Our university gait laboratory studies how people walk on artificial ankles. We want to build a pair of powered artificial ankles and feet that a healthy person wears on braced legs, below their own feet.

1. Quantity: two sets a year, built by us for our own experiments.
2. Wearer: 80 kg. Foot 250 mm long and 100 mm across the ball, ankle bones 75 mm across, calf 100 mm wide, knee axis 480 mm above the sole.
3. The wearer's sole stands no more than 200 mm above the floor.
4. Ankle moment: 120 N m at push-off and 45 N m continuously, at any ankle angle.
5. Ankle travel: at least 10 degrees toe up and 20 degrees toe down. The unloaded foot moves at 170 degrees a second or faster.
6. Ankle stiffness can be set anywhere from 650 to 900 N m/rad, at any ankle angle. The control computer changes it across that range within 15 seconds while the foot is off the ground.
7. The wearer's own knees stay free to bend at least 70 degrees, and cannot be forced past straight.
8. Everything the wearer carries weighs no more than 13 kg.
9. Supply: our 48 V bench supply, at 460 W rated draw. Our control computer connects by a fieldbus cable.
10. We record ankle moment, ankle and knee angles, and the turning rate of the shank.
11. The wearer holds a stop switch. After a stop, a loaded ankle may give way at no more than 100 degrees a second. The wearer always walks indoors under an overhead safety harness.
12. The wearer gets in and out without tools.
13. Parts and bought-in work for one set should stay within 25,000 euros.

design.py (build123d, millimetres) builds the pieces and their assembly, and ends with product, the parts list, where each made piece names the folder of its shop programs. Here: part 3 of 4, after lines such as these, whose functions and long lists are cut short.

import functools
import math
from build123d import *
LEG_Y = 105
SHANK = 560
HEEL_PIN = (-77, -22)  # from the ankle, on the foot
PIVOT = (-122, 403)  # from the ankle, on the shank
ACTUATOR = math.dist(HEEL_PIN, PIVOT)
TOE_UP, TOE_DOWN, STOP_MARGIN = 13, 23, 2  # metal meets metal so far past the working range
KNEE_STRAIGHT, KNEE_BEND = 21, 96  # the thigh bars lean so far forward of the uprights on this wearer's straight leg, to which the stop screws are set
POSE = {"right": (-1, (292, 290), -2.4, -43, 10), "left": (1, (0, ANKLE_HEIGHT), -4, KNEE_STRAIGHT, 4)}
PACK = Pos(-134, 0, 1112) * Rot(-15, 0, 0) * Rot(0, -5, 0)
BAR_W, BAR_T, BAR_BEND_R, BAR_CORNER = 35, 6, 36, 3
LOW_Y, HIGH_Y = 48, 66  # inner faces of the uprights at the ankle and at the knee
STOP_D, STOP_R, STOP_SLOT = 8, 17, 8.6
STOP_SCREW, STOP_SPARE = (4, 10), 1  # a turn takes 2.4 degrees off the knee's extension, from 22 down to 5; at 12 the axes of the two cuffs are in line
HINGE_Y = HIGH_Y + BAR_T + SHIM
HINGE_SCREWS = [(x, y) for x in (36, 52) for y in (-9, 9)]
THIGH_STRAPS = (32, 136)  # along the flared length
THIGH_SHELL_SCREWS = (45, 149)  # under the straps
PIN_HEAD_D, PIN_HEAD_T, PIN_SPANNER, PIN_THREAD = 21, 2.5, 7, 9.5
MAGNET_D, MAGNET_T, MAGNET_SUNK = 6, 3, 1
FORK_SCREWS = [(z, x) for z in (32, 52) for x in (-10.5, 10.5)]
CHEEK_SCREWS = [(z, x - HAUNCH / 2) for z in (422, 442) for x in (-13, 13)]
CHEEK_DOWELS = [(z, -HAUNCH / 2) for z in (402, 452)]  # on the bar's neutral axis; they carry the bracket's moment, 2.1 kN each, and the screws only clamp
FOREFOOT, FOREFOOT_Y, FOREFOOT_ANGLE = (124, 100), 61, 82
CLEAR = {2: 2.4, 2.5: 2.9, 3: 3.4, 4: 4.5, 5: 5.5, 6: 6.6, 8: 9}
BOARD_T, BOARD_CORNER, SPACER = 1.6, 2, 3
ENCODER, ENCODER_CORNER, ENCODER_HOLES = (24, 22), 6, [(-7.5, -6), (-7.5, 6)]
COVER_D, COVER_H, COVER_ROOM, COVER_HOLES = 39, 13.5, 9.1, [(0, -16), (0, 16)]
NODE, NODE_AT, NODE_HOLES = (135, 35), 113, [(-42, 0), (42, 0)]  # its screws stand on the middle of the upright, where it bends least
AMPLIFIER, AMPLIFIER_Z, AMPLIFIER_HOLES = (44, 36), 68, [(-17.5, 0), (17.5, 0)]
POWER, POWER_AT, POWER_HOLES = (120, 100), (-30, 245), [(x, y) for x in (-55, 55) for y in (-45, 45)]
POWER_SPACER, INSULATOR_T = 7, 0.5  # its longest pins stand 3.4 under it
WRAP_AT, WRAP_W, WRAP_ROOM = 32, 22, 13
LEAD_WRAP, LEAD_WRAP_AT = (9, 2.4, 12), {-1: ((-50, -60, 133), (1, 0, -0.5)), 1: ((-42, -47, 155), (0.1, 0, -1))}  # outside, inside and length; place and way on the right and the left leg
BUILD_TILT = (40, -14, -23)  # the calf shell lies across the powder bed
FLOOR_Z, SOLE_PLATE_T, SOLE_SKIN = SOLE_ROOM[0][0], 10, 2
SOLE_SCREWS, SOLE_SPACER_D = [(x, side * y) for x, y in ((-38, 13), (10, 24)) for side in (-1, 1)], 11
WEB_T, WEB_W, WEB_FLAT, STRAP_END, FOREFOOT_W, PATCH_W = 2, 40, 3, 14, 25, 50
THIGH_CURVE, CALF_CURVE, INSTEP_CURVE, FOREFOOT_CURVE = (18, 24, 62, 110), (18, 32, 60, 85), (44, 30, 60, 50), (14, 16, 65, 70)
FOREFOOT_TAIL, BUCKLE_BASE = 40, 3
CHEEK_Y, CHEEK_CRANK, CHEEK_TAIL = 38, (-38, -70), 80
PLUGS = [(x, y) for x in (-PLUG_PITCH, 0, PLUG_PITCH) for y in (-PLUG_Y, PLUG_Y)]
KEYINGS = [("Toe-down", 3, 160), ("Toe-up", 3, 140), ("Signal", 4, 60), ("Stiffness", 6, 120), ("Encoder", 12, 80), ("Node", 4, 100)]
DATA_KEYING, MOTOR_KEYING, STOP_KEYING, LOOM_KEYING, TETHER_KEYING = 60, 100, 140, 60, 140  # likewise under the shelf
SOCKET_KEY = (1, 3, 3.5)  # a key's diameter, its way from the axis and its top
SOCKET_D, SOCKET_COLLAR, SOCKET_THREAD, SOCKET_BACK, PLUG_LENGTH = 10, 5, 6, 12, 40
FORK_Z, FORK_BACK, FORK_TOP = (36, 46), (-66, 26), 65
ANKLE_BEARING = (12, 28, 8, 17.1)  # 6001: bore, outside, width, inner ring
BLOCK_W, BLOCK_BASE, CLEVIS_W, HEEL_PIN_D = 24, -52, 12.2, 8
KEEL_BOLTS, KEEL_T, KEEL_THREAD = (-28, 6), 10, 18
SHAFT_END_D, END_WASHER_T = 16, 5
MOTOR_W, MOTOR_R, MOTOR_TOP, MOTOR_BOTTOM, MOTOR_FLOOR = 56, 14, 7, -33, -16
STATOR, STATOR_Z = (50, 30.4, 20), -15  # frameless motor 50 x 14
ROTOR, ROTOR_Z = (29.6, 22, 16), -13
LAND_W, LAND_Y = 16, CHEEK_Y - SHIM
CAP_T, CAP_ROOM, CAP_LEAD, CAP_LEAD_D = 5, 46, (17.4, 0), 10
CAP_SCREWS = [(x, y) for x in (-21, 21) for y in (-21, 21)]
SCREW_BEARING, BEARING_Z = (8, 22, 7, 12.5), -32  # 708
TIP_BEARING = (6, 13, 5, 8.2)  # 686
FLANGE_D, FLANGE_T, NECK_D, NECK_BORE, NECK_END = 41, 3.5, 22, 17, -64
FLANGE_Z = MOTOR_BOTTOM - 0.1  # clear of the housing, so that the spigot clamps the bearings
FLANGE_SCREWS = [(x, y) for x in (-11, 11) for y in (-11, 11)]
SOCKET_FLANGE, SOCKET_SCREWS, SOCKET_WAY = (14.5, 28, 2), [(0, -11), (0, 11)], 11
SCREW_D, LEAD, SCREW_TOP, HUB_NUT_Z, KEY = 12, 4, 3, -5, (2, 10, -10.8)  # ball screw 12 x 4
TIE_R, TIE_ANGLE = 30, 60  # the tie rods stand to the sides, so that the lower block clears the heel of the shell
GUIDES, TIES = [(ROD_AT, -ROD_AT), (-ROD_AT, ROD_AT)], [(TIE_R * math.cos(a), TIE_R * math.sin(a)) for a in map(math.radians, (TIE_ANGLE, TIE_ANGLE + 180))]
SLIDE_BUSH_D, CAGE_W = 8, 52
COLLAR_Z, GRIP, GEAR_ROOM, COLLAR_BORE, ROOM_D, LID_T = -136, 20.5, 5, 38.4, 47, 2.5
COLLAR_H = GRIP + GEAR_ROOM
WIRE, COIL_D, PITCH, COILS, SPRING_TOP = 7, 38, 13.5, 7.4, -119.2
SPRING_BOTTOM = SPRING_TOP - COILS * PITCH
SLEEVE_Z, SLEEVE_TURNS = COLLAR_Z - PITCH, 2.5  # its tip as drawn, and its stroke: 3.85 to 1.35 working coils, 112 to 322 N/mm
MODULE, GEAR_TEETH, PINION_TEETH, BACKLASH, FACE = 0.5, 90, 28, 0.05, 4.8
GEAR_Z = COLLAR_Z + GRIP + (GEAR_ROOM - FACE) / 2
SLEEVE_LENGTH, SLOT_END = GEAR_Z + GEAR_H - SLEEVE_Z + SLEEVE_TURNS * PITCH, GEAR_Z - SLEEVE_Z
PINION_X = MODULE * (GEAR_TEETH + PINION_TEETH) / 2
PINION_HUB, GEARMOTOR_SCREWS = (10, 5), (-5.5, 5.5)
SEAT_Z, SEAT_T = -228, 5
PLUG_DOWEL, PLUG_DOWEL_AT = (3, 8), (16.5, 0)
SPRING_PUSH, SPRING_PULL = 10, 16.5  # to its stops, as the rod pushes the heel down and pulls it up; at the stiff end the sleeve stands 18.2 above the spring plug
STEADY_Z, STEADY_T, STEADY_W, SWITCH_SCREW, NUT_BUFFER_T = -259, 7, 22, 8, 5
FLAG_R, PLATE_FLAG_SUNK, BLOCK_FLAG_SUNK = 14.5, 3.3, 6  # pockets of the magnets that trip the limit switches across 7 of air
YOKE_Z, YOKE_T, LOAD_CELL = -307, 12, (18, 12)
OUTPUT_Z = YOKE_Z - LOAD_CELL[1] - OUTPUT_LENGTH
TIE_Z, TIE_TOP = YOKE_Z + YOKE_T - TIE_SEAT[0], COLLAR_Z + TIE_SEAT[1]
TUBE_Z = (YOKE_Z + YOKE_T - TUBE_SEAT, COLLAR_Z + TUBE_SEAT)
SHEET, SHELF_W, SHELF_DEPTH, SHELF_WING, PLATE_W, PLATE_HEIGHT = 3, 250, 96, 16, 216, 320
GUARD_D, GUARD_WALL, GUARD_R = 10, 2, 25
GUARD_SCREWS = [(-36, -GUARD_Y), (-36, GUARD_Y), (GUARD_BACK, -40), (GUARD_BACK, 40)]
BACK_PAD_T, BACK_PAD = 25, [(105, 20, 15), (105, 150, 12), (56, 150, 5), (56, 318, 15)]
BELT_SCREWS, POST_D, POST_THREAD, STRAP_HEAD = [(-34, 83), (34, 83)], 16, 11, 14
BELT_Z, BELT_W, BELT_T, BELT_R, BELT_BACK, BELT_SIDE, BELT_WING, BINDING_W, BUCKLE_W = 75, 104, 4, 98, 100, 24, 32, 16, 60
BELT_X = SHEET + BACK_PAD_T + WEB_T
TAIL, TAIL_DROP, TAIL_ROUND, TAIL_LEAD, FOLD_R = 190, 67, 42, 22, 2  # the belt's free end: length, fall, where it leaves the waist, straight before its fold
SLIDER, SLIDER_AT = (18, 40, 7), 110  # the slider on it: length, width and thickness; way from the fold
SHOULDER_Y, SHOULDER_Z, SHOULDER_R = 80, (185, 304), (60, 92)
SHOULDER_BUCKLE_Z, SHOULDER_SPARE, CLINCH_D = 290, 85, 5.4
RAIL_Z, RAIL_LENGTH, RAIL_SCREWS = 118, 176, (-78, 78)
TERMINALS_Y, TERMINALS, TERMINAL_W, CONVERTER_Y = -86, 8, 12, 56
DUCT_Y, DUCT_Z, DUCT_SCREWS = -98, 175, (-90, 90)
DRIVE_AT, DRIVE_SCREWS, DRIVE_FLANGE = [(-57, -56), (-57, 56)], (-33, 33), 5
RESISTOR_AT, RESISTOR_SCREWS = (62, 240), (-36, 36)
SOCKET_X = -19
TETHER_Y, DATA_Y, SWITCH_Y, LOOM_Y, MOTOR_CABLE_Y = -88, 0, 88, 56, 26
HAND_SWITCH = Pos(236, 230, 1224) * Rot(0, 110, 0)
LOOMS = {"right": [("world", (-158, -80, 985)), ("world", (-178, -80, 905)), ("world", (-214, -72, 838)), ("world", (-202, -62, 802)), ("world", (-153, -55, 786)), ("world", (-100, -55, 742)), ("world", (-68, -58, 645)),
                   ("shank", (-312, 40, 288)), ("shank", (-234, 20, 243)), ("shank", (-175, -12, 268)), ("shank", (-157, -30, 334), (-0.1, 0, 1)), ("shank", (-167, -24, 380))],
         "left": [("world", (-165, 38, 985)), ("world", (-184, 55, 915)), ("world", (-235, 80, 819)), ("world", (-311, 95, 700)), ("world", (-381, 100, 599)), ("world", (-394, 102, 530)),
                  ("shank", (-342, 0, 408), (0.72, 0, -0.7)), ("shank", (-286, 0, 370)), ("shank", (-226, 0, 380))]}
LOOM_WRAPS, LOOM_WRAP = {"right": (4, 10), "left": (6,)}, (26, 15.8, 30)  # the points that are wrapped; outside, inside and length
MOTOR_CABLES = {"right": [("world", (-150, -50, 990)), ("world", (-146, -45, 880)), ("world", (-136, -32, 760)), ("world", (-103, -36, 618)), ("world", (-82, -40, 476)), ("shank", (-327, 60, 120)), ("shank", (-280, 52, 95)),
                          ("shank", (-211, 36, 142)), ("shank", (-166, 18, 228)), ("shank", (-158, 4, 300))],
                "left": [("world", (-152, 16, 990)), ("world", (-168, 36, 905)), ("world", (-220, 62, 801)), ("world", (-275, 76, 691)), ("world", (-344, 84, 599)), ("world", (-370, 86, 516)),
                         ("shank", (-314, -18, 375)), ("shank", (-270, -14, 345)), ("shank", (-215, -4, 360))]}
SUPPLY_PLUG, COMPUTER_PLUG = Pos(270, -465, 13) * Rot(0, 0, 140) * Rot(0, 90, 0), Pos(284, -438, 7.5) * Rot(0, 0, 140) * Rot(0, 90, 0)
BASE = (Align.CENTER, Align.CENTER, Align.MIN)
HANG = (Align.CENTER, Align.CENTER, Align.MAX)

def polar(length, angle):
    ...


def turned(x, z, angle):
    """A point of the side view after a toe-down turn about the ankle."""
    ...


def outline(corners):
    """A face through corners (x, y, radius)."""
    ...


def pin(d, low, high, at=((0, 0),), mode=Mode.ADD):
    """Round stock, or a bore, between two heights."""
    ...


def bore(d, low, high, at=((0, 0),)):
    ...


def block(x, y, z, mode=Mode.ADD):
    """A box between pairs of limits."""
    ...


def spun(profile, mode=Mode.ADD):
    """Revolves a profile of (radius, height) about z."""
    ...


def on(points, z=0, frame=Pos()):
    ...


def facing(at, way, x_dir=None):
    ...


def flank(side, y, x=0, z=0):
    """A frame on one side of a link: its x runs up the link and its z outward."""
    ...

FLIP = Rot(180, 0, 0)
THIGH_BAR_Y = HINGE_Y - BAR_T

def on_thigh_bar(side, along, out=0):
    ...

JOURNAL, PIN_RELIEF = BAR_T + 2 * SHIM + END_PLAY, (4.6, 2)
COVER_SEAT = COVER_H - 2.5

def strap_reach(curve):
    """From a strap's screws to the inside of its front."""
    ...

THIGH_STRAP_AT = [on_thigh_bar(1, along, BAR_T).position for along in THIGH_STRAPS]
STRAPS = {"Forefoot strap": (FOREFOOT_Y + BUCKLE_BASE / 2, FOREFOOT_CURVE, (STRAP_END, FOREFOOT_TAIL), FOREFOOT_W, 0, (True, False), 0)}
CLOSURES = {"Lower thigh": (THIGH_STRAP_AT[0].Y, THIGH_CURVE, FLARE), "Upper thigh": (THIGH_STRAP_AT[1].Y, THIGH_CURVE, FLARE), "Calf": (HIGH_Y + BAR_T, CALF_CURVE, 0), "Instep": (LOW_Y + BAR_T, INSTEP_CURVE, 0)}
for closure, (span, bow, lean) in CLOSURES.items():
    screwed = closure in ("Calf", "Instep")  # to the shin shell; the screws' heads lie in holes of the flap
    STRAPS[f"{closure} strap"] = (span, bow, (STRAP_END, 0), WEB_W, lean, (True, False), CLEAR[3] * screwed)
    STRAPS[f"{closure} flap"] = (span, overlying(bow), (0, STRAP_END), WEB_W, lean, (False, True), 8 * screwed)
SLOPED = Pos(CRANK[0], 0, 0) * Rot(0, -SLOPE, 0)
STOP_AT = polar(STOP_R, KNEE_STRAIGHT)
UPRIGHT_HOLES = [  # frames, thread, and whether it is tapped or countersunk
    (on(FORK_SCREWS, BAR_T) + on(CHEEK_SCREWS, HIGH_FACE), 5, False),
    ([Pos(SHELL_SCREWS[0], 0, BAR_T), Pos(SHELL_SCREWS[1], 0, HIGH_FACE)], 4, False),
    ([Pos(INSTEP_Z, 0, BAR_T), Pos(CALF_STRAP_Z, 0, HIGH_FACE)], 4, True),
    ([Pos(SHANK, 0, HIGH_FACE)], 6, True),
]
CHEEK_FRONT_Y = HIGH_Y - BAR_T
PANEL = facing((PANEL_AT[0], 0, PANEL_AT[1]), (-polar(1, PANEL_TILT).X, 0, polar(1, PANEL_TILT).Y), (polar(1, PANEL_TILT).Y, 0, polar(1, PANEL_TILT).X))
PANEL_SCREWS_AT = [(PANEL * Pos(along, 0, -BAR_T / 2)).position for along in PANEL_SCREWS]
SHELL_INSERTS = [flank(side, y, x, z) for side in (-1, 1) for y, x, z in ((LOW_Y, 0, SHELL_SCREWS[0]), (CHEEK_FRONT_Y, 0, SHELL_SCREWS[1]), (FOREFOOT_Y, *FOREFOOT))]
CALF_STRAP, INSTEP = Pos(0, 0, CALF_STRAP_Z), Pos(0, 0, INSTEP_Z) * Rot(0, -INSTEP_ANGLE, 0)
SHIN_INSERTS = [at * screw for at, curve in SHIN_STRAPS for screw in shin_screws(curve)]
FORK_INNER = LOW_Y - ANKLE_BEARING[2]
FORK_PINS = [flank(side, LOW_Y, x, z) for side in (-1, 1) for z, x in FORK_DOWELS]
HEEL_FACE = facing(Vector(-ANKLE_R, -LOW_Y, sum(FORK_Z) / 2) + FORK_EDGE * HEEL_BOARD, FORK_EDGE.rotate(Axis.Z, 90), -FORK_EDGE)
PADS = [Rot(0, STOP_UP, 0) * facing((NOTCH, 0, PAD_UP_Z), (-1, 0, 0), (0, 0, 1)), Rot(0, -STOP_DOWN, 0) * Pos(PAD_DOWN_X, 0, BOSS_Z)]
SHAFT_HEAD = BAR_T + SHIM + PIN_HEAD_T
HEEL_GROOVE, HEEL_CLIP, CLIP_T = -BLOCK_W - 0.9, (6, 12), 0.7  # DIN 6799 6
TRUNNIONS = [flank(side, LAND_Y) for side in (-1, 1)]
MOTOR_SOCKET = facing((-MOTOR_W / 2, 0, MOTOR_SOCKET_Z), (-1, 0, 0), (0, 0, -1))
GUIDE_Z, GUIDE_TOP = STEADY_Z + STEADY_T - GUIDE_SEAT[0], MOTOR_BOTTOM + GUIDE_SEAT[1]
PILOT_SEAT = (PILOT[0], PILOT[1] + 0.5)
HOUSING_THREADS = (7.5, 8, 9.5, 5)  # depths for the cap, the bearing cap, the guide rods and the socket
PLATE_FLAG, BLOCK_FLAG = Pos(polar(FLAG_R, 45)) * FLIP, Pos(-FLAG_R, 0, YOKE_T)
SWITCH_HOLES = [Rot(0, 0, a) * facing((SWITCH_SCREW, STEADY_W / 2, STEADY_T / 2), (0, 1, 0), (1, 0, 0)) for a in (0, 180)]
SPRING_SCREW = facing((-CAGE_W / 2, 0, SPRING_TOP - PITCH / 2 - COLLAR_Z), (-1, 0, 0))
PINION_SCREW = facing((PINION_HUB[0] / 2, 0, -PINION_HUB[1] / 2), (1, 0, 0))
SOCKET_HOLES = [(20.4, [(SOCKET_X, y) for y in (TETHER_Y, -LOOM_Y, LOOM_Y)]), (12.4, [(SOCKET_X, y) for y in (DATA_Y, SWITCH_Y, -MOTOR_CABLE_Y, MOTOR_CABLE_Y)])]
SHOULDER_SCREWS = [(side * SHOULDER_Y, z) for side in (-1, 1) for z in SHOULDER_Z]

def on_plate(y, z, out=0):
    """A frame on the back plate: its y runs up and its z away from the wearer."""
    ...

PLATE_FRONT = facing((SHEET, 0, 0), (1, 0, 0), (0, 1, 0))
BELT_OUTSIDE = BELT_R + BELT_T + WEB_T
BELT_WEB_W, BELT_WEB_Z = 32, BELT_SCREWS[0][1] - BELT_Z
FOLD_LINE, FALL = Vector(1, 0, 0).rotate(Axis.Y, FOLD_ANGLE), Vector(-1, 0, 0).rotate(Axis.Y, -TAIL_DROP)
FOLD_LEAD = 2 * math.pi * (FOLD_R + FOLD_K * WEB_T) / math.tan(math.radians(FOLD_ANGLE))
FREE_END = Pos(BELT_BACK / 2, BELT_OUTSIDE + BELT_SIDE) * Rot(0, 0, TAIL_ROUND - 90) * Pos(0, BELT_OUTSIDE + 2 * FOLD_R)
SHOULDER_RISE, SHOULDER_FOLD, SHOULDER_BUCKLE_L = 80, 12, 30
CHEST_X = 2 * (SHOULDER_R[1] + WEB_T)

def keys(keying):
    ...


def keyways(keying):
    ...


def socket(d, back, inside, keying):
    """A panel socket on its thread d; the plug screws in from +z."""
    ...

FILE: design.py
def make_flanged_motor_socket():
    with BuildPart() as solid:
        with BuildSketch():
            RectangleRounded(*SOCKET_FLANGE[:2], 3)
        extrude(amount=SOCKET_FLANGE[2])
        pin(SOCKET_FLANGE[0] - 0.5, 0, SOCKET_COLLAR)
        pin(SOCKET_WAY - 0.2, -SOCKET_THREAD, 0)
        bore(10, 0.8, SOCKET_COLLAR)
        pin(SOCKET_KEY[0], 0.8, SOCKET_KEY[2], keys(MOTOR_KEYING))
        bore(CLEAR[2.5], 0, SOCKET_FLANGE[2], SOCKET_SCREWS)
    return solid.part


def plug(d, length, nose, tail, keying):
    """A keyed plug, from its nose in the socket to its strain relief."""
    r = d / 2
    with BuildPart() as solid:
        spun([(0, 1), (nose / 2, 1), (nose / 2, SOCKET_COLLAR), (r - 0.5, SOCKET_COLLAR), (r, SOCKET_COLLAR + 0.5), (r, 0.36 * length), (r - 0.7, 0.38 * length), (r - 0.7, 0.42 * length), (r, 0.44 * length), (r, 0.66 * length),
              (r - 1, 0.7 * length), (r - 1, 0.8 * length), (tail / 2, length), (0, length)])
        keyways(keying)
    return solid.part


KEYING = {use: keying for use, _, keying in KEYINGS}


def panel_socket(use):
    return socket(SOCKET_D, SOCKET_BACK, 8, KEYING[use])


def panel_plug(use):
    return plug(11, PLUG_LENGTH, 8, 6, KEYING[use])


ELBOW = (14, 20)  # from the socket to the cable's axis, and on to the cable


def make_angled_motor_plug():
    with BuildPart() as solid:
        spun([(0, 1), (5, 1), (5, SOCKET_COLLAR), (7, SOCKET_COLLAR), (7.5, SOCKET_COLLAR + 0.5), (7.5, ELBOW[0] + 5), (6, ELBOW[0] + 6.5), (0, ELBOW[0] + 6.5)])
        with Locations(facing((0, 0, ELBOW[0]), (1, 0, 0))):
            Cone(6, 4.5, ELBOW[1], align=BASE)
        keyways(MOTOR_KEYING)
    return solid.part


def make_servo_drive():
    with BuildPart() as drive:
        block((-21, 21), (-39, 39), (0, DRIVE_FLANGE))
        block((-21, 21), (-27, 27), (DRIVE_FLANGE, 52))
        for x in (-15, -9, -3, 3, 9, 15):
            for side in (-1, 1):
                block((x - 1.5, x + 1.5), (side * 23, side * 27), (8, 52), Mode.SUBTRACT)
        block((-27, -21), (-22, 22), (34, 46))
        bore(4, 0, DRIVE_FLANGE, [(0, y) for y in DRIVE_SCREWS])
    return drive.part


def make_rail():
    """Top-hat rail EN 60715, 35 x 7.5."""
    with BuildPart() as rail:
        with BuildSketch(Plane.YZ):
            add(outline([(y * s, z, 0) for s, order in ((1, 1), (-1, -1)) for y, z in [(13.5, 0), (13.5, 6.5), (17.5, 6.5), (17.5, 7.5), (12.5, 7.5), (12.5, 1)][::order]]))
        extrude(amount=RAIL_LENGTH / 2, both=True)
        bore(CLEAR[3], 0, 1, [(y, 0) for y in RAIL_SCREWS])
    return rail.part


def rail_module(widths, height, depth):
    """Housings side by side along -x, with their foot round the rail."""
    with BuildPart() as module:
        block((-sum(widths), 0), (-height / 2, height / 2), (4, depth))
        block((-sum(widths), 0), (-17.5, 17.5), (6.5, 7.5), Mode.SUBTRACT)
        block((-sum(widths), 0), (-17, 17), (4, 6.5), Mode.SUBTRACT)
        for side in (-1, 1):
            block((-sum(widths), 0), (side * (height / 2 - 14), side * height / 2), (depth - 22, depth), Mode.SUBTRACT)
        for k in range(1, len(widths)):
            x = -sum(widths[:k])
            block((x - 0.4, x + 0.4), (-height / 2, height / 2), (depth - 3, depth), Mode.SUBTRACT)
        bore(4, depth - 5, depth, [(-sum(widths[:k]) - w / 2, y) for k, w in enumerate(widths) for y in (-27, -15, -3, 9)])
    return module.part


def make_duct():
    with BuildPart() as duct:
        block((-7.5, 7.5), (-115, 115), (0, 22))
        block((-6, 6), (-115, 115), (1.5, 22), Mode.SUBTRACT)
        with Locations((0, 0, 22)), GridLocations(0, 9, 1, 25):
            Box(15, 4, 16, align=HANG, mode=Mode.SUBTRACT)
        bore(CLEAR[3], 0, 1.5, [(0, z) for z in DUCT_SCREWS])
    return duct.part


def make_resistor():
    with BuildPart() as resistor:
        block((-14, 14), (-42, 42), (0, 3))
        block((-12, 12), (-30, 30), (3, 24))
        for x in (-7, 0, 7):
            block((x - 1.5, x + 1.5), (-30, 30), (19, 24), Mode.SUBTRACT)
        bore(CLEAR[3], 0, 3, [(0, z) for z in RESISTOR_SCREWS])
    return resistor.part


def make_belt_buckle():
    # Its two halves are drawn closed, as one
    end, across, loop = BUCKLE_W / 2, (-WEB_W, BELT_WEB_W / 2), 2 * FOLD_R + WEB_T
    with BuildPart() as buckle:
        with BuildSketch(Plane.XY.offset(-2 * WEB_T)):
            RectangleRounded(BUCKLE_W + 24, WEB_W + 2, 6)
            with Locations((0, WEB_W / 2 + 3), (0, -WEB_W / 2 - 3)):
                Ellipse(14, 8, mode=Mode.SUBTRACT)
        extrude(amount=loop + 3 * WEB_T)
        block((end, BUCKLE_W), across, (0.1 - WEB_T, -0.1), Mode.SUBTRACT)  # the jaws pinch the fixed end
        block((-BUCKLE_W, loop - end), across, (0.1 - WEB_T, loop - 0.1), Mode.SUBTRACT)
        with Locations(Pos(-end, 1, FOLD_R) * Rot(90, 0, 0)):  # the ladder bar, round which the belt is drawn tight
            Cylinder(FOLD_R + 0.1, BELT_WEB_W + 2)
    return buckle.part


def make_belt_slider():
    # The webbing is drawn straight through it
    length, width, thickness = SLIDER
    across = (-BELT_WEB_W / 2 - 0.5, BELT_WEB_W / 2 + 0.5)
    with BuildPart() as slider:
        with BuildSketch():
            RectangleRounded(length, width, 3)
            with GridLocations(7, 0, 2, 1):
                Rectangle(4, across[1] - across[0], mode=Mode.SUBTRACT)
        extrude(amount=thickness / 2, both=True)
        block((-length, length), across, (0.1 - WEB_T / 2, WEB_T / 2 - 0.1), Mode.SUBTRACT)
    return slider.part


def make_shoulder_buckle():
    # Frame and cam lever are drawn closed, as one
    half, length = WEB_W / 2 + 0.3, SHOULDER_BUCKLE_L / 2
    with BuildPart() as buckle:
        block((-length, length), (-half - 2.5, half + 2.5), (-WEB_T - 2, WEB_T + 3))
        block((-length, length), (-half, half), (0.1 - WEB_T, WEB_T - 0.1), Mode.SUBTRACT)
        block((-length + 5, length - 12), (-half, half), (-WEB_T - 2, WEB_T + 3), Mode.SUBTRACT)
        block((length - 12, length + 10), (-12, 12), (WEB_T + 1, WEB_T + 3))
    return buckle.part


def clinch_nut():
    with BuildPart() as solid:
        pin(7.9, 0, 2)
        pin(CLINCH_D, -0.9, 0)
        bore(4, -0.9, 2)
    return solid.part

def make_hand_switch():
    with BuildPart() as switch:
        pin(12, -18, 18)
        with Locations(Rot(0, 90, 0)):
            Cylinder(5, 36)
    return switch.part


# Where everything sits

BOTH = (-1, 1)


def links(leg):
    side, (x, z), lean, knee, toe_down = POSE[leg]
    shank = Pos(x, side * LEG_Y, z) * Rot(0, lean, 0)
    heel = turned(*HEEL_PIN, toe_down)
    motor = shank * Pos(PIVOT[0], 0, PIVOT[1]) * Rot(0, math.degrees(math.atan2(PIVOT[0] - heel[0], PIVOT[1] - heel[1])), 0)
    cage = motor * Pos(0, 0, ACTUATOR - math.dist(heel, PIVOT))
    return {"thigh": shank * Pos(0, 0, SHANK) * Rot(0, knee, 0), "shank": shank, "foot": shank * Rot(0, toe_down, 0), "motor": motor, "rotor": motor,
            "nut": cage, "cage": cage, "sleeve": cage, "gear": cage, "pinion": cage, "pack": PACK}


LINKS = {leg: links(leg) for leg in POSE}
LID_Z = COLLAR_Z + COLLAR_H
PINION = Pos(PINION_X, 0, GEAR_Z) * Rot(0, 0, 180 / PINION_TEETH)
STEADY, YOKE = Pos(0, 0, STEADY_Z) * Rot(0, 0, -45), Pos(0, 0, YOKE_Z) * Rot(0, 0, TIE_ANGLE)
CELL = Pos(0, 0, YOKE_Z) * Rot(0, 0, -60)
PLUG_AT = [PANEL * Pos(x, y, 0) for x, y in PLUGS]


def knee_cover(out):
    return flank(out, HINGE_Y + BAR_T) * Rot(0, 0, 180)


def ankle_cover(out):
    return flank(out, LOW_Y + BAR_T)


def node_board(out):
    return flank(out, LOW_Y) * SLOPED * Pos(NODE_AT, 0, BAR_T + SPACER)


def amplifier_board(out):
    """On the right of each leg: on the right leg's outer upright, and beside the left leg's heel."""
    return flank(out, LOW_Y + BAR_T + SPACER, 0, AMPLIFIER_Z) if out < 0 else HEEL_FACE * Pos(0, 0, SPACER)


def leg_places(out):
    """(piece, link, places on that link) for the leg whose outer side is out."""
    heads = [flank(s, HINGE_Y) for s in BOTH]
    uprights = [flank(s, LOW_Y) for s in BOTH]
    covers = [("thigh", knee_cover(out)), ("shank", ankle_cover(out))]
    encoders = [(link, at * Pos(0, 0, COVER_ROOM) * FLIP) for link, at in covers]
    motor_encoder = Pos(0, 0, MOTOR_TOP + BOARD_T) * FLIP
    board_holes = on(NODE_HOLES, 0, node_board(out)) + on(AMPLIFIER_HOLES, 0, amplifier_board(out))
    sockets = PLUG_AT[:4] + PLUG_AT[4:][::out]  # the node's is on the outer side
    buckle = flank(out, FOREFOOT_Y, *FOREFOOT) * Rot(0, 0, out * (90 - FOREFOOT_ANGLE))
    heel_pin = flank(out, BLOCK_W / 2, *HEEL_PIN)
    screw_bearings = [Pos(0, 0, BEARING_Z + k * SCREW_BEARING[2]) for k in (0, 1)]
    tip_bearing = Pos(0, 0, STEADY_Z + STEADY_T - TIP_BEARING[2])
    gearmotor = Pos(PINION_X, 0, LID_Z + LID_T)
    return [
        ("Thigh shell", "thigh", [Pos()]),
        ("Thigh liner", "thigh", [Pos()]),
        ("Thigh bar", "thigh", [flank(s, THIGH_BAR_Y) for s in BOTH]),
        ("Thigh insert", "thigh", [on_thigh_bar(s, along) for s in BOTH for along in THIGH_SHELL_SCREWS]),
        ("Thigh shell screw", "thigh", [on_thigh_bar(s, along, BAR_T) for s in BOTH for along in THIGH_SHELL_SCREWS]),
        *((f"{closure} thigh {half}", "thigh", [Pos(0, 0, at.Z)]) for closure, at in zip(("Lower", "Upper"), THIGH_STRAP_AT) for half in ("strap", "flap")),
        ("Strap screw", "thigh", [on_thigh_bar(s, along, BAR_T + WEB_T) for s in BOTH for along in THIGH_STRAPS]),
        ("Hinge head", "thigh", heads),
        ("Hinge screw", "thigh", [p for head in heads for p in on(HINGE_SCREWS, BAR_T, head)]),
        ("Pivot bush", "thigh", heads),
        ("Stop pin", "thigh", [head * Pos(STOP_R, 0, -BAR_T) for head in heads]),
        ("Pivot washer", "thigh", [head * Pos(0, 0, BAR_T) for head in heads]),
        ("Pivot pin", "shank", [flank(s, HIGH_Y + BAR_T, 0, SHANK) for s in BOTH]),
        ("Knee nut", "shank", [flank(s, HIGH_Y, 0, SHANK) * FLIP for s in BOTH]),
        ("Magnet", "shank", [flank(out, HIGH_Y + BAR_T + JOURNAL + PIN_HEAD_T - MAGNET_SUNK, 0, SHANK)]),
        *(("Encoder cover", link, [at]) for link, at in covers),
        *(("Cover screw", link, on(COVER_HOLES, COVER_SEAT, at)) for link, at in covers),
        *(("Encoder board", link, [at]) for link, at in encoders),
        *(("Encoder insert", link, on(ENCODER_HOLES, 0, at)) for link, at in encoders),
        *(("Encoder screw", link, on(ENCODER_HOLES, BOARD_T, at)) for link, at in encoders),
        ("Right upright", "shank", uprights[:1]),
        ("Left upright", "shank", uprights[1:]),
        ("Upright screw", "shank", [flank(s, y + BAR_T, x, z) for s in BOTH for y, screws in ((LOW_Y, FORK_SCREWS), (HIGH_Y, CHEEK_SCREWS)) for z, x in screws]),
        ("Fork dowel", "shank", [p * Pos(0, 0, -ANKLE_BEARING[2]) for p in FORK_PINS]),
        ("Cheek dowel", "shank", [flank(s, CHEEK_FRONT_Y, x, z) for s in BOTH for z, x in CHEEK_DOWELS]),
        ("Stop screw", "shank", [facing((STOP_AT.Y + STOP_D / 2 + STOP_SCREW[1], s * (HIGH_Y + BAR_T / 2), SHANK + STOP_AT.X), (1, 0, 0)) for s in BOTH]),
        ("Ankle shell screw", "shank", [at * UPRIGHT_HOLES[1][0][0] for at in uprights]),
        ("Calf shell screw", "shank", [at * UPRIGHT_HOLES[1][0][1] for at in uprights]),
        ("Calf shell", "shank", [Rot(*BUILD_TILT).inverse()]),
        ("Calf insert", "shank", SHELL_INSERTS),
        ("Calf liner", "shank", [Pos()]),
        ("Ankle liner", "shank", [Pos()]),
        ("Shin shell", "shank", [Pos()]),
        ("Shin liner", "shank", [Pos()]),
        ("Shin insert", "shank", SHIN_INSERTS),
        ("Shin screw", "shank", [p * Pos(0, 0, WEB_T) for p in SHIN_INSERTS]),
        ("Sole plate", "shank", [Pos(0, 0, FLOOR_Z)]),
        ("Sole spacer", "shank", on(SOLE_SCREWS, FORK_Z[1])),
        ("Sole screw", "shank", on(SOLE_SCREWS, FLOOR_Z + SOLE_PLATE_T)),
        ("Insole", "shank", [Pos(0, 0, FLOOR_Z + SOLE_PLATE_T)]),
        ("Calf strap", "shank", [CALF_STRAP]),
        ("Calf flap", "shank", [CALF_STRAP]),
        ("Instep strap", "shank", [INSTEP]),
        ("Instep flap", "shank", [INSTEP]),
        ("Instep patch", "shank", [INSTEP * Pos(strap_reach(INSTEP_CURVE) + 2 * WEB_T, 0, (WEB_W - PATCH_W) / 2) * Rot(0, 0, -90)]),
        ("Forefoot strap", "shank", [Pos(FOREFOOT[0], out * BUCKLE_BASE / 2, FOREFOOT[1]) * Rot(0, -FOREFOOT_ANGLE, 0) * Rot(90 + 90 * out, 0, 0)]),
        ("Strap screw", "shank", [at * hole * Pos(0, 0, WEB_T) for at in uprights for hole in UPRIGHT_HOLES[2][0]] + [flank(-out, FOREFOOT_Y + WEB_T, *FOREFOOT)]),
        ("Buckle", "shank", [buckle]),
        ("Buckle screw", "shank", [buckle * Pos(0, 0, BUCKLE_BASE)]),
        ("Right cheek", "shank", [Pos()]),
        ("Left cheek", "shank", [Pos()]),
        ("Pivot bush", "shank", [flank(s, CHEEK_Y, *PIVOT) for s in BOTH]),
        ("Pivot washer", "shank", [flank(s, CHEEK_Y + BAR_T, *PIVOT) for s in BOTH]),
        ("Plug panel", "shank", [PANEL]),
        ("Panel screw", "shank", [flank(s, CHEEK_Y + BAR_T, p.X, p.Z) for s in BOTH for p in PANEL_SCREWS_AT]),
        *((f"{use} {half}", "shank", [at]) for use, at in zip(KEYING, sockets) for half in ("socket", "plug")),
        ("Node board", "shank", [node_board(out)]),
        ("Amplifier board", "shank", [amplifier_board(out)]),
        ("Board spacer", "shank", [p * Pos(0, 0, -SPACER) for p in board_holes]),
        ("Board screw", "shank", [p * Pos(0, 0, BOARD_T) for p in board_holes]),
        ("Upright wrap", "shank", [flank(out, LOW_Y) * SLOPED * Pos(WRAP_AT, 0, 0)]),
        ("Lead wrap", "shank", [facing(*LEAD_WRAP_AT[out])]),
        ("Ankle fork", "shank", [Pos()]),
        ("Ankle bearing outer", "shank", [flank(s, FORK_INNER) for s in BOTH]),
        ("Ankle bearing inner", "foot", [flank(s, FORK_INNER) for s in BOTH]),
        ("Foot block", "foot", [Pos()]),
        ("Buffer", "foot", PADS),
        ("Ankle shaft", "foot", [flank(out, LOW_Y)]),
        ("Magnet", "foot", [flank(out, LOW_Y + SHAFT_HEAD - MAGNET_SUNK)]),
        ("Ankle spacer", "foot", [flank(s, BLOCK_W / 2) for s in BOTH]),
        ("End washer", "foot", [flank(-out, LOW_Y)]),
        ("End screw", "foot", [flank(-out, LOW_Y + END_WASHER_T)]),
        ("Keel", "foot", [Pos()]),
        ("Keel bolt", "foot", [Pos(x, 0, BLOCK_BASE - KEEL_T) * FLIP for x in KEEL_BOLTS]),
        ("Foot cover", "foot", [Pos()]),
        ("Shoe", "foot", [Pos()]),
        ("Shoe mesh", "foot", [Pos()]),
        ("Outsole", "foot", [Pos()]),
        ("Heel pin", "foot", [heel_pin]),
        ("Heel clip", "foot", [heel_pin * Pos(0, 0, HEEL_GROOVE + 0.05)]),
        ("Rod end ball", "foot", [flank(out, 0, *HEEL_PIN)]),
        ("Motor housing", "motor", [Pos()]),
        ("Trunnion pin", "motor", TRUNNIONS),
        ("Stator", "motor", [Pos(0, 0, STATOR_Z)]),
        ("Motor cap", "motor", [Pos(0, 0, MOTOR_TOP)]),
        ("Cable bush", "motor", on([CAP_LEAD], MOTOR_TOP + CAP_T)),
        ("Motor cap screw", "motor", on(CAP_SCREWS, MOTOR_TOP + CAP_T)),
        ("Motor encoder board", "motor", [motor_encoder]),
        ("Encoder screw", "motor", on(ENCODER_HOLES, BOARD_T, motor_encoder)),
        ("Flanged motor socket", "motor", [MOTOR_SOCKET]),
        ("Socket screw", "motor", on(SOCKET_SCREWS, SOCKET_FLANGE[2], MOTOR_SOCKET)),
        ("Motor plug" if out > 0 else "Angled motor plug", "motor", [MOTOR_SOCKET]),
        ("Screw bearing outer", "motor", screw_bearings),
        ("Screw bearing inner", "rotor", screw_bearings),
        ("Bearing cap", "motor", [Pos(0, 0, FLANGE_Z)]),
        ("Bearing cap screw", "motor", [p * FLIP for p in on(FLANGE_SCREWS, FLANGE_Z - FLANGE_T)]),
        ("Guide rod", "motor", on(GUIDES, GUIDE_Z)),
        ("Steady", "motor", [STEADY]),
        ("Nut buffer", "motor", [STEADY * Pos(0, 0, STEADY_T)]),
        ("Rod nut", "motor", [p * FLIP for p in on(GUIDES, STEADY_Z)]),
        ("Tip bearing outer", "motor", [tip_bearing]),
        ("Tip bearing inner", "rotor", [tip_bearing]),
        ("Limit switch", "motor", [STEADY * p for p in SWITCH_HOLES]),
        ("Switch screw", "motor", [STEADY * p * Pos(0, 0, 6) for p in SWITCH_HOLES]),
        ("Ball screw", "rotor", [Pos()]),
        ("Key", "rotor", [Pos(SCREW_BEARING[0] / 2 - 0.2, 0, KEY[2])]),
        ("Rotor hub", "rotor", [Pos()]),
        ("Rotor", "rotor", [Pos(0, 0, ROTOR_Z)]),
        ("Hub nut", "rotor", [Pos(0, 0, HUB_NUT_Z)]),
        ("Magnet", "rotor", [Pos(0, 0, SCREW_TOP - MAGNET_SUNK)]),
        ("Ball nut", "nut", [Pos(0, 0, SEAT_Z)]),
        ("Nut plate", "nut", [Pos(0, 0, SEAT_Z)]),
        ("Short slide bush", "nut", on(GUIDES + TIES, SEAT_Z)),
        ("Switch magnet", "nut", [Pos(0, 0, SEAT_Z) * PLATE_FLAG * Pos(0, 0, -PLATE_FLAG_SUNK)]),
        ("Plug dowel", "nut", on([PLUG_DOWEL_AT], SEAT_Z + SEAT_T - PLUG_DOWEL[1] / 2)),
        ("Spring plug", "nut", [Pos(0, 0, SEAT_Z + SEAT_T)]),
        ("Spring", "cage", [Pos(0, 0, SPRING_BOTTOM) * Rot(0, 0, -360 * COILS)]),
        ("Collar", "cage", [Pos(0, 0, COLLAR_Z)]),
        ("Spring screw", "cage", [Pos(0, 0, COLLAR_Z) * SPRING_SCREW * Pos(0, 0, 4 + (COIL_D + WIRE - CAGE_W) / 2)]),
        ("Long slide bush", "cage", on(GUIDES, COLLAR_Z)),
        ("Collar lid", "cage", [Pos(0, 0, LID_Z)]),
        ("Gearmotor", "cage", [gearmotor]),
        ("Gearmotor screw", "cage", [Pos(PINION_X, y, LID_Z) * FLIP for y in GEARMOTOR_SCREWS]),
        ("Gearmotor shaft", "pinion", [gearmotor * Rot(0, 0, 180 / PINION_TEETH)]),
        ("Pinion", "pinion", [PINION]),
        ("Pinion screw", "pinion", [PINION * PINION_SCREW]),
        ("Sleeve gear", "gear", [Pos(0, 0, GEAR_Z)]),
        ("Sleeve", "sleeve", [Pos(0, 0, SLEEVE_Z)]),
        ("Sleeve cap", "sleeve", [Pos(0, 0, SLEEVE_Z + SLEEVE_LENGTH)]),
        ("Tie rod", "cage", on(TIES, TIE_Z)),
        ("Stop tube", "cage", on(TIES, TUBE_Z[0])),
        ("Long stop tube", "cage", [p * FLIP for p in on(TIES, TUBE_Z[1])]),
        ("Rod nut", "cage", on(TIES, LID_Z + LID_T) + [p * FLIP for p in on(TIES, YOKE_Z)]),
        ("Lower block", "cage", [YOKE]),
        ("Switch magnet", "cage", [YOKE * BLOCK_FLAG * Pos(0, 0, -BLOCK_FLAG_SUNK)]),
        ("Load cell", "cage", [CELL]),
        ("Output rod", "cage", [Pos(0, 0, OUTPUT_Z)]),
        ("Jam nut", "cage", [Pos(0, 0, OUTPUT_Z) * FLIP]),
        ("Rod end", "cage", [Pos(0, 0, -ACTUATOR)]),
    ]


def under_shelf(y, x=SOCKET_X):
    return Pos(x, y, -SHEET) * FLIP


BELT = Pos(BELT_X, 0, BELT_Z) * Rot(0, 0, -90)
POWER_BOARD = on_plate(*POWER_AT, INSULATOR_T + POWER_SPACER)
LOOM_AT, MOTOR_CABLE_AT = ([under_shelf(side * y) for side in BOTH] for y in (LOOM_Y, MOTOR_CABLE_Y))
PACK_PLACES = [
    ("Shelf", [Pos()]),
    ("Shelf guard", [Pos()]),
    ("Guard screw", [under_shelf(y, x) for x, y in GUARD_SCREWS]),
    ("Guard nut", on(GUARD_SCREWS, GUARD_D)),
    ("Back pad", [PLATE_FRONT]),
    ("Belt post", on(BELT_SCREWS, 0, PLATE_FRONT)),
    ("Post screw", [on_plate(y, z) for y, z in BELT_SCREWS]),
    ("Belt screw", on(BELT_SCREWS, BACK_PAD_T + WEB_T, PLATE_FRONT)),
    ("Shoulder nut", [on_plate(y, z) for y, z in SHOULDER_SCREWS]),
    ("Shoulder screw", on(SHOULDER_SCREWS, WEB_T, PLATE_FRONT)),
    ("Belt pad", [BELT]),
    ("Belt webbing", [BELT * Pos(0, -WEB_T, BELT_WEB_Z)]),
    ("Belt slider", [BELT * Pos(0, -WEB_T, BELT_WEB_Z) * FREE_END * facing(Vector(TAIL_LEAD, 1.5 * WEB_T + 2 * FOLD_R, 0) + FOLD_LINE * FOLD_LEAD / 2 + FALL * SLIDER_AT, (0, 1, 0), FALL)]),
    ("Belt binding", [BELT * Pos(0, -WEB_T, (BINDING_W - BELT_W) / 2)]),
    ("Belt buckle", [facing((BELT_X - WEB_T + 2 * BELT_OUTSIDE + BELT_SIDE, 0, BELT_Z + BELT_WEB_Z), (1, 0, 0), (0, 1, 0))]),
    ("Shoulder strap", [Pos(SHEET, s * SHOULDER_Y, SHOULDER_Z[1]) for s in BOTH]),
    ("Pull strap", [Pos(SHEET, s * SHOULDER_Y, SHOULDER_Z[0]) for s in BOTH]),
    ("Shoulder buckle", [facing((SHEET + CHEST_X, s * SHOULDER_Y, SHOULDER_BUCKLE_Z), (1, 0, 0), (0, 0, 1)) for s in BOTH]),
    ("Servo drive", on(DRIVE_AT)),
    ("Drive screw", [under_shelf(y + dy, x) for x, y in DRIVE_AT for dy in DRIVE_SCREWS]),
    ("Rail", [on_plate(0, RAIL_Z)]),
    ("Bus terminals", [on_plate(TERMINALS_Y, RAIL_Z)]),
    ("Converter", [on_plate(CONVERTER_Y, RAIL_Z)]),
    ("Wiring duct", [on_plate(DUCT_Y, DUCT_Z)]),
    ("Braking resistor", [on_plate(*RESISTOR_AT)]),
    ("Rail screw", [on_plate(y, RAIL_Z, 1) for y in RAIL_SCREWS]),
    ("Duct screw", [on_plate(DUCT_Y, DUCT_Z + z, 1.5) for z in DUCT_SCREWS]),
    ("Resistor screw", [on_plate(RESISTOR_AT[0], RESISTOR_AT[1] + z, 3) for z in RESISTOR_SCREWS]),
    ("Power board", [POWER_BOARD]),
    ("Insulator", [on_plate(*POWER_AT)]),
    ("Power board spacer", on(POWER_HOLES, -POWER_SPACER, POWER_BOARD)),
    ("Power board screw", on(POWER_HOLES, BOARD_T, POWER_BOARD)),
    *((f"{size} socket nut", [at * Rot(0, 0, 30) for at in on(points)]) for size, (_, points) in zip(("Large", "Small"), SOCKET_HOLES)),
    ("Tether socket", [under_shelf(TETHER_Y)]),
    ("Tether plug", [under_shelf(TETHER_Y)]),
    ("Loom socket", LOOM_AT),
    ("Loom plug", LOOM_AT),
    ("Motor socket", MOTOR_CABLE_AT),
    ("Motor plug", MOTOR_CABLE_AT),
    ("Data socket", [under_shelf(DATA_Y)]),
    ("Data plug", [under_shelf(DATA_Y)]),
    ("Stop socket", [under_shelf(SWITCH_Y)]),
    ("Stop plug", [under_shelf(SWITCH_Y)]),
    ("Hand switch", [PACK.inverse() * HAND_SWITCH]),
    ("Supply plug", [PACK.inverse() * SUPPLY_PLUG]),
    ("Computer plug", [PACK.inverse() * COMPUTER_PLUG]),
]
COPIES = {}  # piece: [(leg, link, place in the product)]
for leg, pose in POSE.items():
    for piece, link, places in leg_places(pose[0]):
        COPIES.setdefault(piece, []).extend((leg, link, LINKS[leg][link] * place) for place in places)
    for k in LOOM_WRAPS[leg]:
        (_, before, *_), (link, at, *given), (_, after, *_) = LOOMS[leg][k - 1:k + 2]
        wrap = facing(at, given[0] if given else (Vector(at) - Vector(before)).normalized() + (Vector(after) - Vector(at)).normalized())
        COPIES.setdefault("Loom wrap", []).append((leg, "pack", wrap) if link == "world" else (leg, link, LINKS[leg][link] * wrap))
for piece, places in PACK_PLACES:
    COPIES.setdefault(piece, []).extend((None, "pack", PACK * place) for place in places)


def copies(piece, shape):
    return [place * shape for _, _, place in COPIES[piece]]


def names(leg, piece, link=None):
    return [f"{piece}-{k + 1}" for k, (on_leg, on_link, _) in enumerate(COPIES[piece]) if on_leg == leg and link in (None, on_link)]


def point(leg, link, *at):
    return list((LINKS[leg or "left"][link] * Pos(*at)).position)


def way(frame, *direction):
    return list((frame * Pos(*direction)).position - frame.position)


AL6061, AL7075, AL5052, AL_SOFT = "aluminium 6061-T6", "aluminium 7075-T6", "aluminium 5052-H32", "aluminium 6061-T4"
STAINLESS, ALLOY_STEEL, SPRING_STEEL, BRASS, BRONZE = "stainless steel 303", "alloy steel 42CrMo4", "spring steel", "brass C360", "phosphor bronze"
NYLON, ACETAL, FOIL, FABRIC, FOAM, RUBBER = "PA12", "acetal (POM)", "PC V0", "fabric", "foam", "rubber NBR"
CARBON, BLACK_CLOTH, SATIN, STEEL, NICKEL = "#26242a plastic", "#15151a fabric", "#eceded anodised aluminium", "stainless steel", "nickel"
TORQUE_MOTOR = "frameless brushless motor 50 x 14, 7 pole pairs, 48 V 200 W, 0.5 N m rated, 1.4 N m peak, 4000 rpm, with winding thermistor"
BALL_SCREW = "ball screw 12 x 4 with wiper nut and machined journals"
STIFFNESS_MOTOR = "DC gear motor 16 mm, 24 V 3 W, three-stage planetary 157:1, with encoder, 54 long"
ANGULAR_BEARING = "sealed angular contact ball bearing 708, 8 x 22 x 7"
ROD_END_UNIT = "spherical rod end ISO 12240-4, 8 mm eye, M8 male"
SHOE = "sports shoe, size 44"
PROSTHETIC_FOOT = "low-profile prosthetic foot with its cover, size 27"


def made(piece, material, finish, **more):
    return {piece: {"folder": piece.lower().replace(" ", "_"), "material": material, "finish": finish, **more}}


def unit(name, finish, material, grams, threads=None):
    return {"bought": name, "finish": finish, "material": material, "grams": grams, **({"threads": threads} if threads else {})}


def thread(d, pitch, start, end, male=True, at=(0, 0)):
    return {"male": male, "d": d, "pitch": pitch, "from": [*at, start], "to": [*at, end]}


HOUSING_STUDS = [*(thread(4, 0.7, GUIDE_TOP, GUIDE_TOP + HOUSING_THREADS[2], False, at) for at in GUIDES),
                 *({"male": False, "d": 6, "pitch": 1, "from": [0, side * (LAND_Y - PILOT_SEAT[1]), 0], "to": [0, side * STATOR[0] / 2, 0]} for side in BOTH)]


def body(leg, link):
    return "pack and thigh cuffs" if link in ("pack", "thigh") else f"{leg} {link}"


def leg_joints(leg):
    knee, toe_down = POSE[leg][3:]
    across, up = [0, 1, 0], way(LINKS[leg]["motor"], 0, 0, 1)
    length = lambda angle: math.dist(turned(*HEEL_PIN, angle), PIVOT)
    joint = lambda name, kind, parent, child, at, axis, **more: {"name": f"{leg} {name}", "type": kind, "on": body(leg, parent), "moves": body(leg, child), "at": at, "axis": axis, **more}
    return [
        joint("knee", "hinge", "thigh", "shank", point(leg, "thigh", 0, 0, 0), across, range=[knee - KNEE_STRAIGHT, knee - KNEE_STRAIGHT + KNEE_BEND], holds_by="hand"),
        joint("ankle", "hinge", "shank", "foot", point(leg, "shank", 0, 0, 0), across, range=[-TOE_UP - toe_down, TOE_DOWN - toe_down]),
        joint("actuator pivot", "hinge", "shank", "motor", point(leg, "motor", 0, 0, 0), across),
        joint("screw slide", "slide", "motor", "nut", point(leg, "nut", 0, 0, SEAT_Z), up, range=[length(toe_down) - length(-TOE_UP), length(toe_down) - length(TOE_DOWN)]),  # under load the nut rises further by the spring's travel
        joint("rotor", "hinge", "motor", "rotor", point(leg, "motor", 0, 0, 0), up),
        joint("spring", "slide", "nut", "cage", point(leg, "nut", 0, 0, SEAT_Z), up, range=[-SPRING_PULL, SPRING_PUSH]),
        joint("stiffness", "screw", "cage", "sleeve", point(leg, "cage", 0, 0, SLEEVE_Z), up, pitch=PITCH, range=[-360 * SLEEVE_TURNS, 0]),  # set in the swing, with the spring unloaded; its lead of 6.5 degrees locks itself
        joint("sleeve gear", "hinge", "cage", "gear", point(leg, "cage", 0, 0, GEAR_Z), up),
        joint("pinion", "hinge", "cage", "pinion", point(leg, "cage", PINION_X, 0, GEAR_Z), up),
    ]


def leg_joins(leg):
    def pairs(piece, other, how, link=None, other_link=None):
        these, those = names(leg, piece, link), names(leg, other, other_link)
        return [[a, those[k % len(those)], how] for k, a in enumerate(these)]

    outer = (POSE[leg][0] + 1) // 2
    return [
        *pairs("Thigh liner", "Thigh shell", "glue"), *pairs("Calf liner", "Calf shell", "glue"), *pairs("Ankle liner", "Calf shell", "glue"), *pairs("Shin liner", "Shin shell", "glue"),
        *pairs("Insole", "Sole plate", "glue"),  # on tape that peels off, for the sole screws
        # The knurled inserts are melted into the nylon
        *pairs("Thigh insert", "Thigh shell", "press"), *pairs("Calf insert", "Calf shell", "press"), *pairs("Shin insert", "Shin shell", "press"),
        *(join for link in ("thigh", "shank") for join in pairs("Encoder insert", "Encoder cover", "press", link, link)),
        *pairs("Cable bush", "Motor cap", "snap"), *pairs("Instep patch", "Instep flap", "sew"), *pairs("Buckle", "Forefoot strap", "clamp"),
        *(join for closure in CLOSURES for join in pairs(f"{closure} flap", f"{closure} strap", "sew")),  # hook and loop, which the wearer opens
        *pairs("Pivot bush", "Hinge head", "press", "thigh"), *pairs("Stop pin", "Hinge head", "press"),
        *([bush, names(leg, cheek)[0], "press"] for bush, cheek in zip(names(leg, "Pivot bush", "shank"), ("Right cheek", "Left cheek"))),
        *([dowel_name, names(leg, cheek)[0], "press"] for dowel_name, cheek in zip(names(leg, "Cheek dowel"), ("Right cheek", "Right cheek", "Left cheek", "Left cheek"))),
        [names(leg, "Magnet", "shank")[0], names(leg, "Pivot pin")[outer], "glue"], *pairs("Magnet", "Ankle shaft", "glue", "foot"), *pairs("Magnet", "Ball screw", "glue", "rotor"),
        [names(leg, "Upright wrap")[0], names(leg, ("Right upright", "Left upright")[outer])[0], "glue"],
        *pairs("Buffer", "Foot block", "glue"), *pairs("Ankle bearing outer", "Ankle fork", "press"), *pairs("Fork dowel", "Ankle fork", "press"),
        *pairs("Stator", "Motor housing", "glue"), *pairs("Rotor", "Rotor hub", "glue"), *pairs("Tip bearing outer", "Steady", "press"),
        *pairs("Tip bearing inner", "Ball screw", "glue"),  # retaining compound, which sets after the steady is tight, so that this bearing takes no thrust
        *pairs("Short slide bush", "Nut plate", "press"), *pairs("Long slide bush", "Collar", "press"), *pairs("Sleeve cap", "Sleeve", "glue"),
        *pairs("Plug dowel", "Nut plate", "press"), *pairs("Nut buffer", "Steady", "glue"),
        *pairs("Stop tube", "Lower block", "press"), *pairs("Long stop tube", "Collar", "press"),
        *pairs("Switch magnet", "Nut plate", "glue", "nut"), *pairs("Switch magnet", "Lower block", "glue", "cage"),
        # Thread locker of medium strength. The other screws that go into metal have it too; rod and guard nuts have nylon rings, and knee pins and rod ends jam nuts.
        *pairs("Trunnion pin", "Motor housing", "glue"), *pairs("Guide rod", "Motor housing", "glue"), *pairs("Hub nut", "Ball screw", "glue"), *pairs("Ball nut", "Nut plate", "glue"),
        *pairs("Load cell", "Lower block", "glue"), *pairs("Output rod", "Load cell", "glue"), *pairs("End screw", "Ankle shaft", "glue"),
        *([screw, names(leg, upright)[0], "glue"] for screw, upright in zip(names(leg, "Stop screw"), ("Right upright", "Left upright"))),
    ]


def pack_joins():
    pairs = lambda piece, other, how: [[a, names(None, other)[k % len(names(None, other))], how] for k, a in enumerate(names(None, piece))]
    return [
        *pairs("Back pad", "Shelf", "glue"), *pairs("Belt pad", "Belt webbing", "sew"), *pairs("Belt binding", "Belt pad", "sew"),
        *pairs("Belt buckle", "Belt webbing", "clamp"), *pairs("Belt slider", "Belt webbing", "clamp"), *pairs("Shoulder buckle", "Shoulder strap", "sew"), *pairs("Shoulder buckle", "Pull strap", "clamp"), *pairs("Shoulder nut", "Shelf", "press"),
        *pairs("Bus terminals", "Rail", "snap"), *pairs("Converter", "Rail", "snap"),
    ]


class Steps:
    """Steps of the order of assembly for one leg, or for the pack."""

    def __init__(self, leg):
        self.leg = leg

    def each(self, piece, direction=(0, 0, 1), travel=30, link=None, together=(), **more):
        """Every copy by itself, from a direction of its own frame; together: the other parts of the same bought unit."""
        chosen = names(self.leg, piece, link)
        mates = list(zip(*(names(self.leg, other) for other in together))) or [()] * len(chosen)
        return [{"put": [name, *mate], "from": way(COPIES[piece][int(name.rpartition("-")[2]) - 1][2], *direction), "travel": travel, **more} for name, mate in zip(chosen, mates)]

    def first(self, *pieces, link=None):
        return [{"put": [name for piece in pieces for name in names(self.leg, piece, link)]}]

    def group(self, name, steps, link, direction, travel, **more):
        name = f"{self.leg or 'pack'} {name}"
        return [{"group": name, "steps": steps}, {"put": ["@" + name], "from": way(LINKS[self.leg or "left"][link], *direction), "travel": travel, **more}]


UP, DOWN, FRONT, BACK = (0, 0, 1), (0, 0, -1), (1, 0, 0), (-1, 0, 0)

def leg_order(leg):
    s, out = Steps(leg), POSE[leg][0]
    each, first, group = s.each, s.first, s.group
    screwed = dict(lead=PITCH, at=point(leg, "cage", 0, 0, 0))
    foot = first("Foot block") + each("Buffer") + each("Keel", DOWN, together=["Foot cover"]) + each("Keel bolt")
    calf = first("Calf shell") + each("Calf insert")
    thigh = first("Thigh shell") + each("Thigh insert") + each("Thigh liner", FRONT, 200) + each("Thigh bar") + each("Thigh shell screw")
    encoder = lambda link: group(f"{link} encoder", first("Encoder cover", link=link) + each("Encoder insert", link=link) + each("Encoder board", link=link) + each("Encoder screw", link=link), link, (0, out, 0), 30) + each("Cover screw", link=link)
    rotor = first("Rotor hub") + each("Rotor")
    cap = first("Motor cap") + each("Cable bush") + each("Motor encoder board") + each("Encoder screw", link="motor")
    lid = first("Collar lid") + each("Gearmotor", together=["Gearmotor shaft"]) + each("Gearmotor screw") + each("Pinion", DOWN) + each("Pinion screw")
    spring = (first("Collar") + each("Long slide bush", DOWN) + each("Spring", DOWN, 25, **screwed) + each("Spring screw") + each("Long stop tube", UP, 10) + each("Sleeve", UP, 50, **screwed) + each("Sleeve gear", UP, 50) + each("Sleeve cap")
              + group("lid", lid, "cage", UP, 50))
    plate = first("Nut plate") + each("Short slide bush") + each("Switch magnet", link="nut") + each("Plug dowel") + each("Spring plug")
    # The ball nut is tightened by its flats while they are in the open; the spring is then screwed on until the collar's holes stand over the plate's
    screw = first("Ball screw", "Ball nut") + group("nut plate", plate, "nut", DOWN, 70) + group("spring", spring, "cage", UP, 240, **screwed)
    steady = first("Steady") + each("Tip bearing outer", together=["Tip bearing inner"]) + each("Nut buffer") + each("Limit switch") + each("Switch screw")
    yoke = first("Lower block") + each("Switch magnet", link="cage") + each("Stop tube", UP, 10)
    actuator = (first("Motor housing") + each("Screw bearing outer", DOWN, 40, together=["Screw bearing inner"])[::-1] + each("Bearing cap", DOWN) + each("Bearing cap screw")
                + group("screw", screw, "motor", DOWN, 80) + each("Key", FRONT, 5) + group("rotor", rotor, "motor", UP, 40) + each("Hub nut") + each("Magnet", link="rotor")
                + each("Stator") + each("Flanged motor socket") + each("Socket screw") + group("cap", cap, "motor", UP, 20) + each("Motor cap screw")
                + each("Guide rod", DOWN, 240) + each("Tie rod", DOWN, 210) + each("Rod nut", link="cage")[:2] + group("steady", steady, "motor", DOWN, 80) + each("Rod nut", link="motor")
                + group("lower block", yoke, "cage", DOWN, 85) + each("Rod nut", link="cage")[2:] + each("Load cell", DOWN) + each("Output rod", DOWN)
                + group("rod end", first("Rod end", "Rod end ball") + each("Jam nut", DOWN), "cage", DOWN, 20))
    heads = [step for k, side in enumerate(BOTH) for step in group(f"hinge head {k + 1}", [{"put": [names(leg, "Hinge head")[k]]}, each("Pivot bush", DOWN, link="thigh")[k], each("Stop pin", DOWN)[k]], "thigh", (0, side, 0), 30)]
    cheeks = [step for k, (side, cheek) in enumerate(zip(BOTH, ("Right cheek", "Left cheek")))
              for step in group(cheek.lower(), first(cheek) + [each("Pivot bush", DOWN, link="shank")[k]] + each("Cheek dowel")[2 * k:2 * k + 2], "shank", (0, side, 0), 50)]
    straps = lambda half: [step for piece in STRAPS if piece.endswith(half) for step in each(piece, FRONT, 100)]
    return (each("Ankle fork") + each("Ankle bearing outer", together=["Ankle bearing inner"]) + each("Fork dowel") + group("foot", foot, "foot", DOWN, 80) + each("Ankle spacer", (0, 1, 0), 30)
            + each("Ankle shaft", UP, 100) + each("End washer") + each("End screw") + each("Magnet", link="foot")
            + group("calf", calf, "shank", UP, 30) + each("Sole spacer", UP, 25) + each("Sole plate", (1, 0, 2), 260) + each("Sole screw", UP, 45) + each("Insole", (1, 0, 1), 200) + each("Calf liner", FRONT, 120) + each("Ankle liner", FRONT, 120)
            + cheeks + each("Right upright") + each("Left upright") + each("Upright screw") + each("Ankle shell screw") + each("Calf shell screw")
            + group("actuator", actuator, "shank", BACK, 90) + each("Pivot washer", link="shank") + each("Trunnion pin") + each("Heel pin", UP, 35) + each("Heel clip", BACK, 12)
            + each("Plug panel") + each("Panel screw") + [step for half in ("socket", "plug") for use in KEYING for step in each(f"{use} {half}")] + each("Motor plug") + each("Angled motor plug")
            + each("Shoe", DOWN, 90, together=["Shoe mesh", "Outsole"], in_place="tied")  # pulled over the foot cover and laced
            + heads + each("Pivot washer", link="thigh") + each("Pivot pin") + each("Knee nut") + each("Stop screw") + each("Magnet", link="shank") + group("thigh", thigh, "thigh", UP, 60) + each("Hinge screw")
            + encoder("thigh") + encoder("shank") + each("Board spacer") + each("Node board") + each("Amplifier board") + each("Board screw") + each("Upright wrap", in_place="wound")
            + group("shin", first("Shin shell") + each("Shin insert") + each("Shin liner", BACK, 60), "shank", FRONT, 70)
            + each("Buckle") + each("Buckle screw") + straps("strap") + each("Shin screw") + straps("flap") + each("Instep patch", (0, 1, 0)) + each("Strap screw"))


def pack_order():
    s = Steps(None)
    each, kinds = s.each, ("Tether", "Loom", "Motor", "Data", "Stop")
    belt = s.first("Belt pad") + each("Belt webbing", UP, 80) + each("Belt binding", DOWN)
    return (s.first("Shelf") + each("Shoulder nut") + each("Belt post") + each("Post screw") + each("Shelf guard", UP, 40) + each("Guard screw") + each("Guard nut") + [step for kind in kinds for step in each(f"{kind} socket")]
            + each("Large socket nut") + each("Small socket nut")
            + each("Servo drive") + each("Drive screw") + each("Rail") + each("Wiring duct") + each("Braking resistor") + each("Rail screw") + each("Duct screw") + each("Resistor screw")
            + each("Bus terminals") + each("Converter") + each("Insulator") + each("Power board spacer") + each("Power board") + each("Power board screw")
            + each("Back pad") + s.group("belt", belt, "pack", FRONT, 30) + each("Belt screw") + each("Belt buckle", (0, 1, 0), 45) + each("Belt slider", FRONT, 100)
            + each("Shoulder strap", FRONT) + each("Shoulder buckle", BACK, 45) + each("Pull strap", in_place="threaded") + each("Shoulder screw")
            + [step for kind in kinds for step in each(f"{kind} plug")] + each("Hand switch") + each("Supply plug") + each("Computer plug"))


def ratio(toe_down):
    """From motor to ankle, with the foot so far toe down."""
    x, z = turned(*HEEL_PIN, toe_down)
    return 2 * math.pi / LEAD * abs(x * PIVOT[1] - z * PIVOT[0]) / math.dist((x, z), PIVOT)


RATIOS = [ratio(angle) for angle in range(-TOE_UP, TOE_DOWN + 1)]
MOTOR_RATED, MOTOR_PEAK, MOTOR_RPM, SCREW_EFFICIENCY = 0.5, 1.4, 4000, 0.9
WEARER_KG, HEEL_STRIKE, ANKLE_MOMENT = 80, 1.3, 120  # load over weight; N m at push-off


def gait(leg, bend, toe_down, load=0):
    """Joint values for a knee bent so far from straight, a foot so far toe down, and a spring compressed by load millimetres."""
    knee, drawn = POSE[leg][3:]
    return {f"{leg} knee": knee - KNEE_STRAIGHT + bend, f"{leg} ankle": toe_down - drawn, f"{leg} spring": -load}


SHOW = [
    {"move": {**gait("right", 35, -4), **gait("left", 0, 4), "right stiffness": -360, "left stiffness": -360}, "seconds": 1.2},
    {"move": {**gait("right", 50, -12, 9), **gait("left", 24, -12, 11)}, "seconds": 1},
    {"move": {**gait("right", 72, 22), **gait("left", 52, 22)}, "seconds": 0.7},
    {"move": {**gait("right", 45, 0), **gait("left", 68, 0)}, "seconds": 0.9},
    {"move": {**gait("right", 30, -6), **gait("left", 26, -12)}, "seconds": 0.9},
    {"move": {**gait("right", 64, 10), **gait("left", 0, 4), "right stiffness": 0, "left stiffness": 0}, "seconds": 1.3},
]


# Cables. A point is (link, place on that link) and may end in its direction; "world" points hang from the pack.

def located(leg, link, at, direction=None):
    frame = Pos() if link == "world" else LINKS[leg or "left"][link]
    return body(leg, "pack" if link == "world" else link), (frame * Pos(at)).position, direction and Vector(way(frame, *direction)).normalized()


def headed(points):
    """Gives each point without a direction that of the run through it."""
    out = []
    for k, (name, at, direction) in enumerate(points):
        if direction is None:
            before, after = at - points[max(k - 1, 0)][1], points[min(k + 1, len(points) - 1)][1] - at
            direction = (before.normalized() + after.normalized() if before.length and after.length else before + after).normalized()
        out.append((name, at, direction))
    return out


def cable(d, colour, points):
    return {"d": d, "finish": f"{colour} rubber", "through": [[name, list(at), list(direction)] for name, at, direction in headed(points)]}


def lead(d, colour, leg, *points):
    return cable(d, colour, [located(leg, *p) for p in points])


def end(link, frame, at=(0, 0, 0), direction=UP):
    return link, (frame * Pos(at)).position, way(frame, *direction)


def beside(points, radius, angle, twist=0):
    """A strand of a bundle, so far from its middle, turning by twist degrees from point to point."""
    out = []
    for k, (name, at, direction) in enumerate(headed(points)):
        across = (Vector(0, 1, 0) - direction * direction.Y).normalized()
        off = polar(radius, angle + k * twist)
        out.append((name, at + across * off.X + direction.cross(across) * off.Y, None if twist and 0 < k < len(points) - 1 else direction))
    return out


def loom(leg):
    k = (POSE[leg][0] + 1) // 2
    middle = [located(leg, *end("pack", LOOM_AT[k], (0, 0, 48)))]
    for j, (name, at, direction) in enumerate(headed([located(leg, *p) for p in LOOMS[leg]])):
        middle += [(name, at + direction * half * LOOM_WRAP[2] / 2, direction) for half in (-1, 1)] if j in LOOM_WRAPS[leg] else [(name, at, None)]
    strands = []
    for (along, y), angle, colour in zip(PLUGS, LOOM_ANGLES, ("white", "#b9c0cc", "#e4dfcf", "white", "#c9cdd3", "white")):
        socket_at = PANEL * Pos(along, y, 0)
        bow = 26 + along / 3
        turn = [end("shank", socket_at, (-bow, -0.3 * y, PLUG_LENGTH + bow), (1, 0.012 * y, 0)), end("shank", socket_at, (-0.29 * bow, -0.08 * y, PLUG_LENGTH + 0.71 * bow), (1, 0.012 * y, -1)),
                end("shank", socket_at, (0, 0, PLUG_LENGTH), DOWN)]
        strands.append(cable(5, colour, beside(middle, 5.4, angle) + [located(leg, *p) for p in turn]))
    return strands


LOOM_ANGLES = (120, 60, 180, 0, 240, 300)


def motor_cable(leg):
    k = (POSE[leg][0] + 1) // 2
    at_motor = end("motor", MOTOR_SOCKET, (0, 0, 24), DOWN) if k else end("motor", MOTOR_SOCKET, (ELBOW[1], 0, ELBOW[0]), BACK)
    return lead(7, "black", leg, end("pack", MOTOR_CABLE_AT[k], (0, 0, 24)), *MOTOR_CABLES[leg], at_motor)
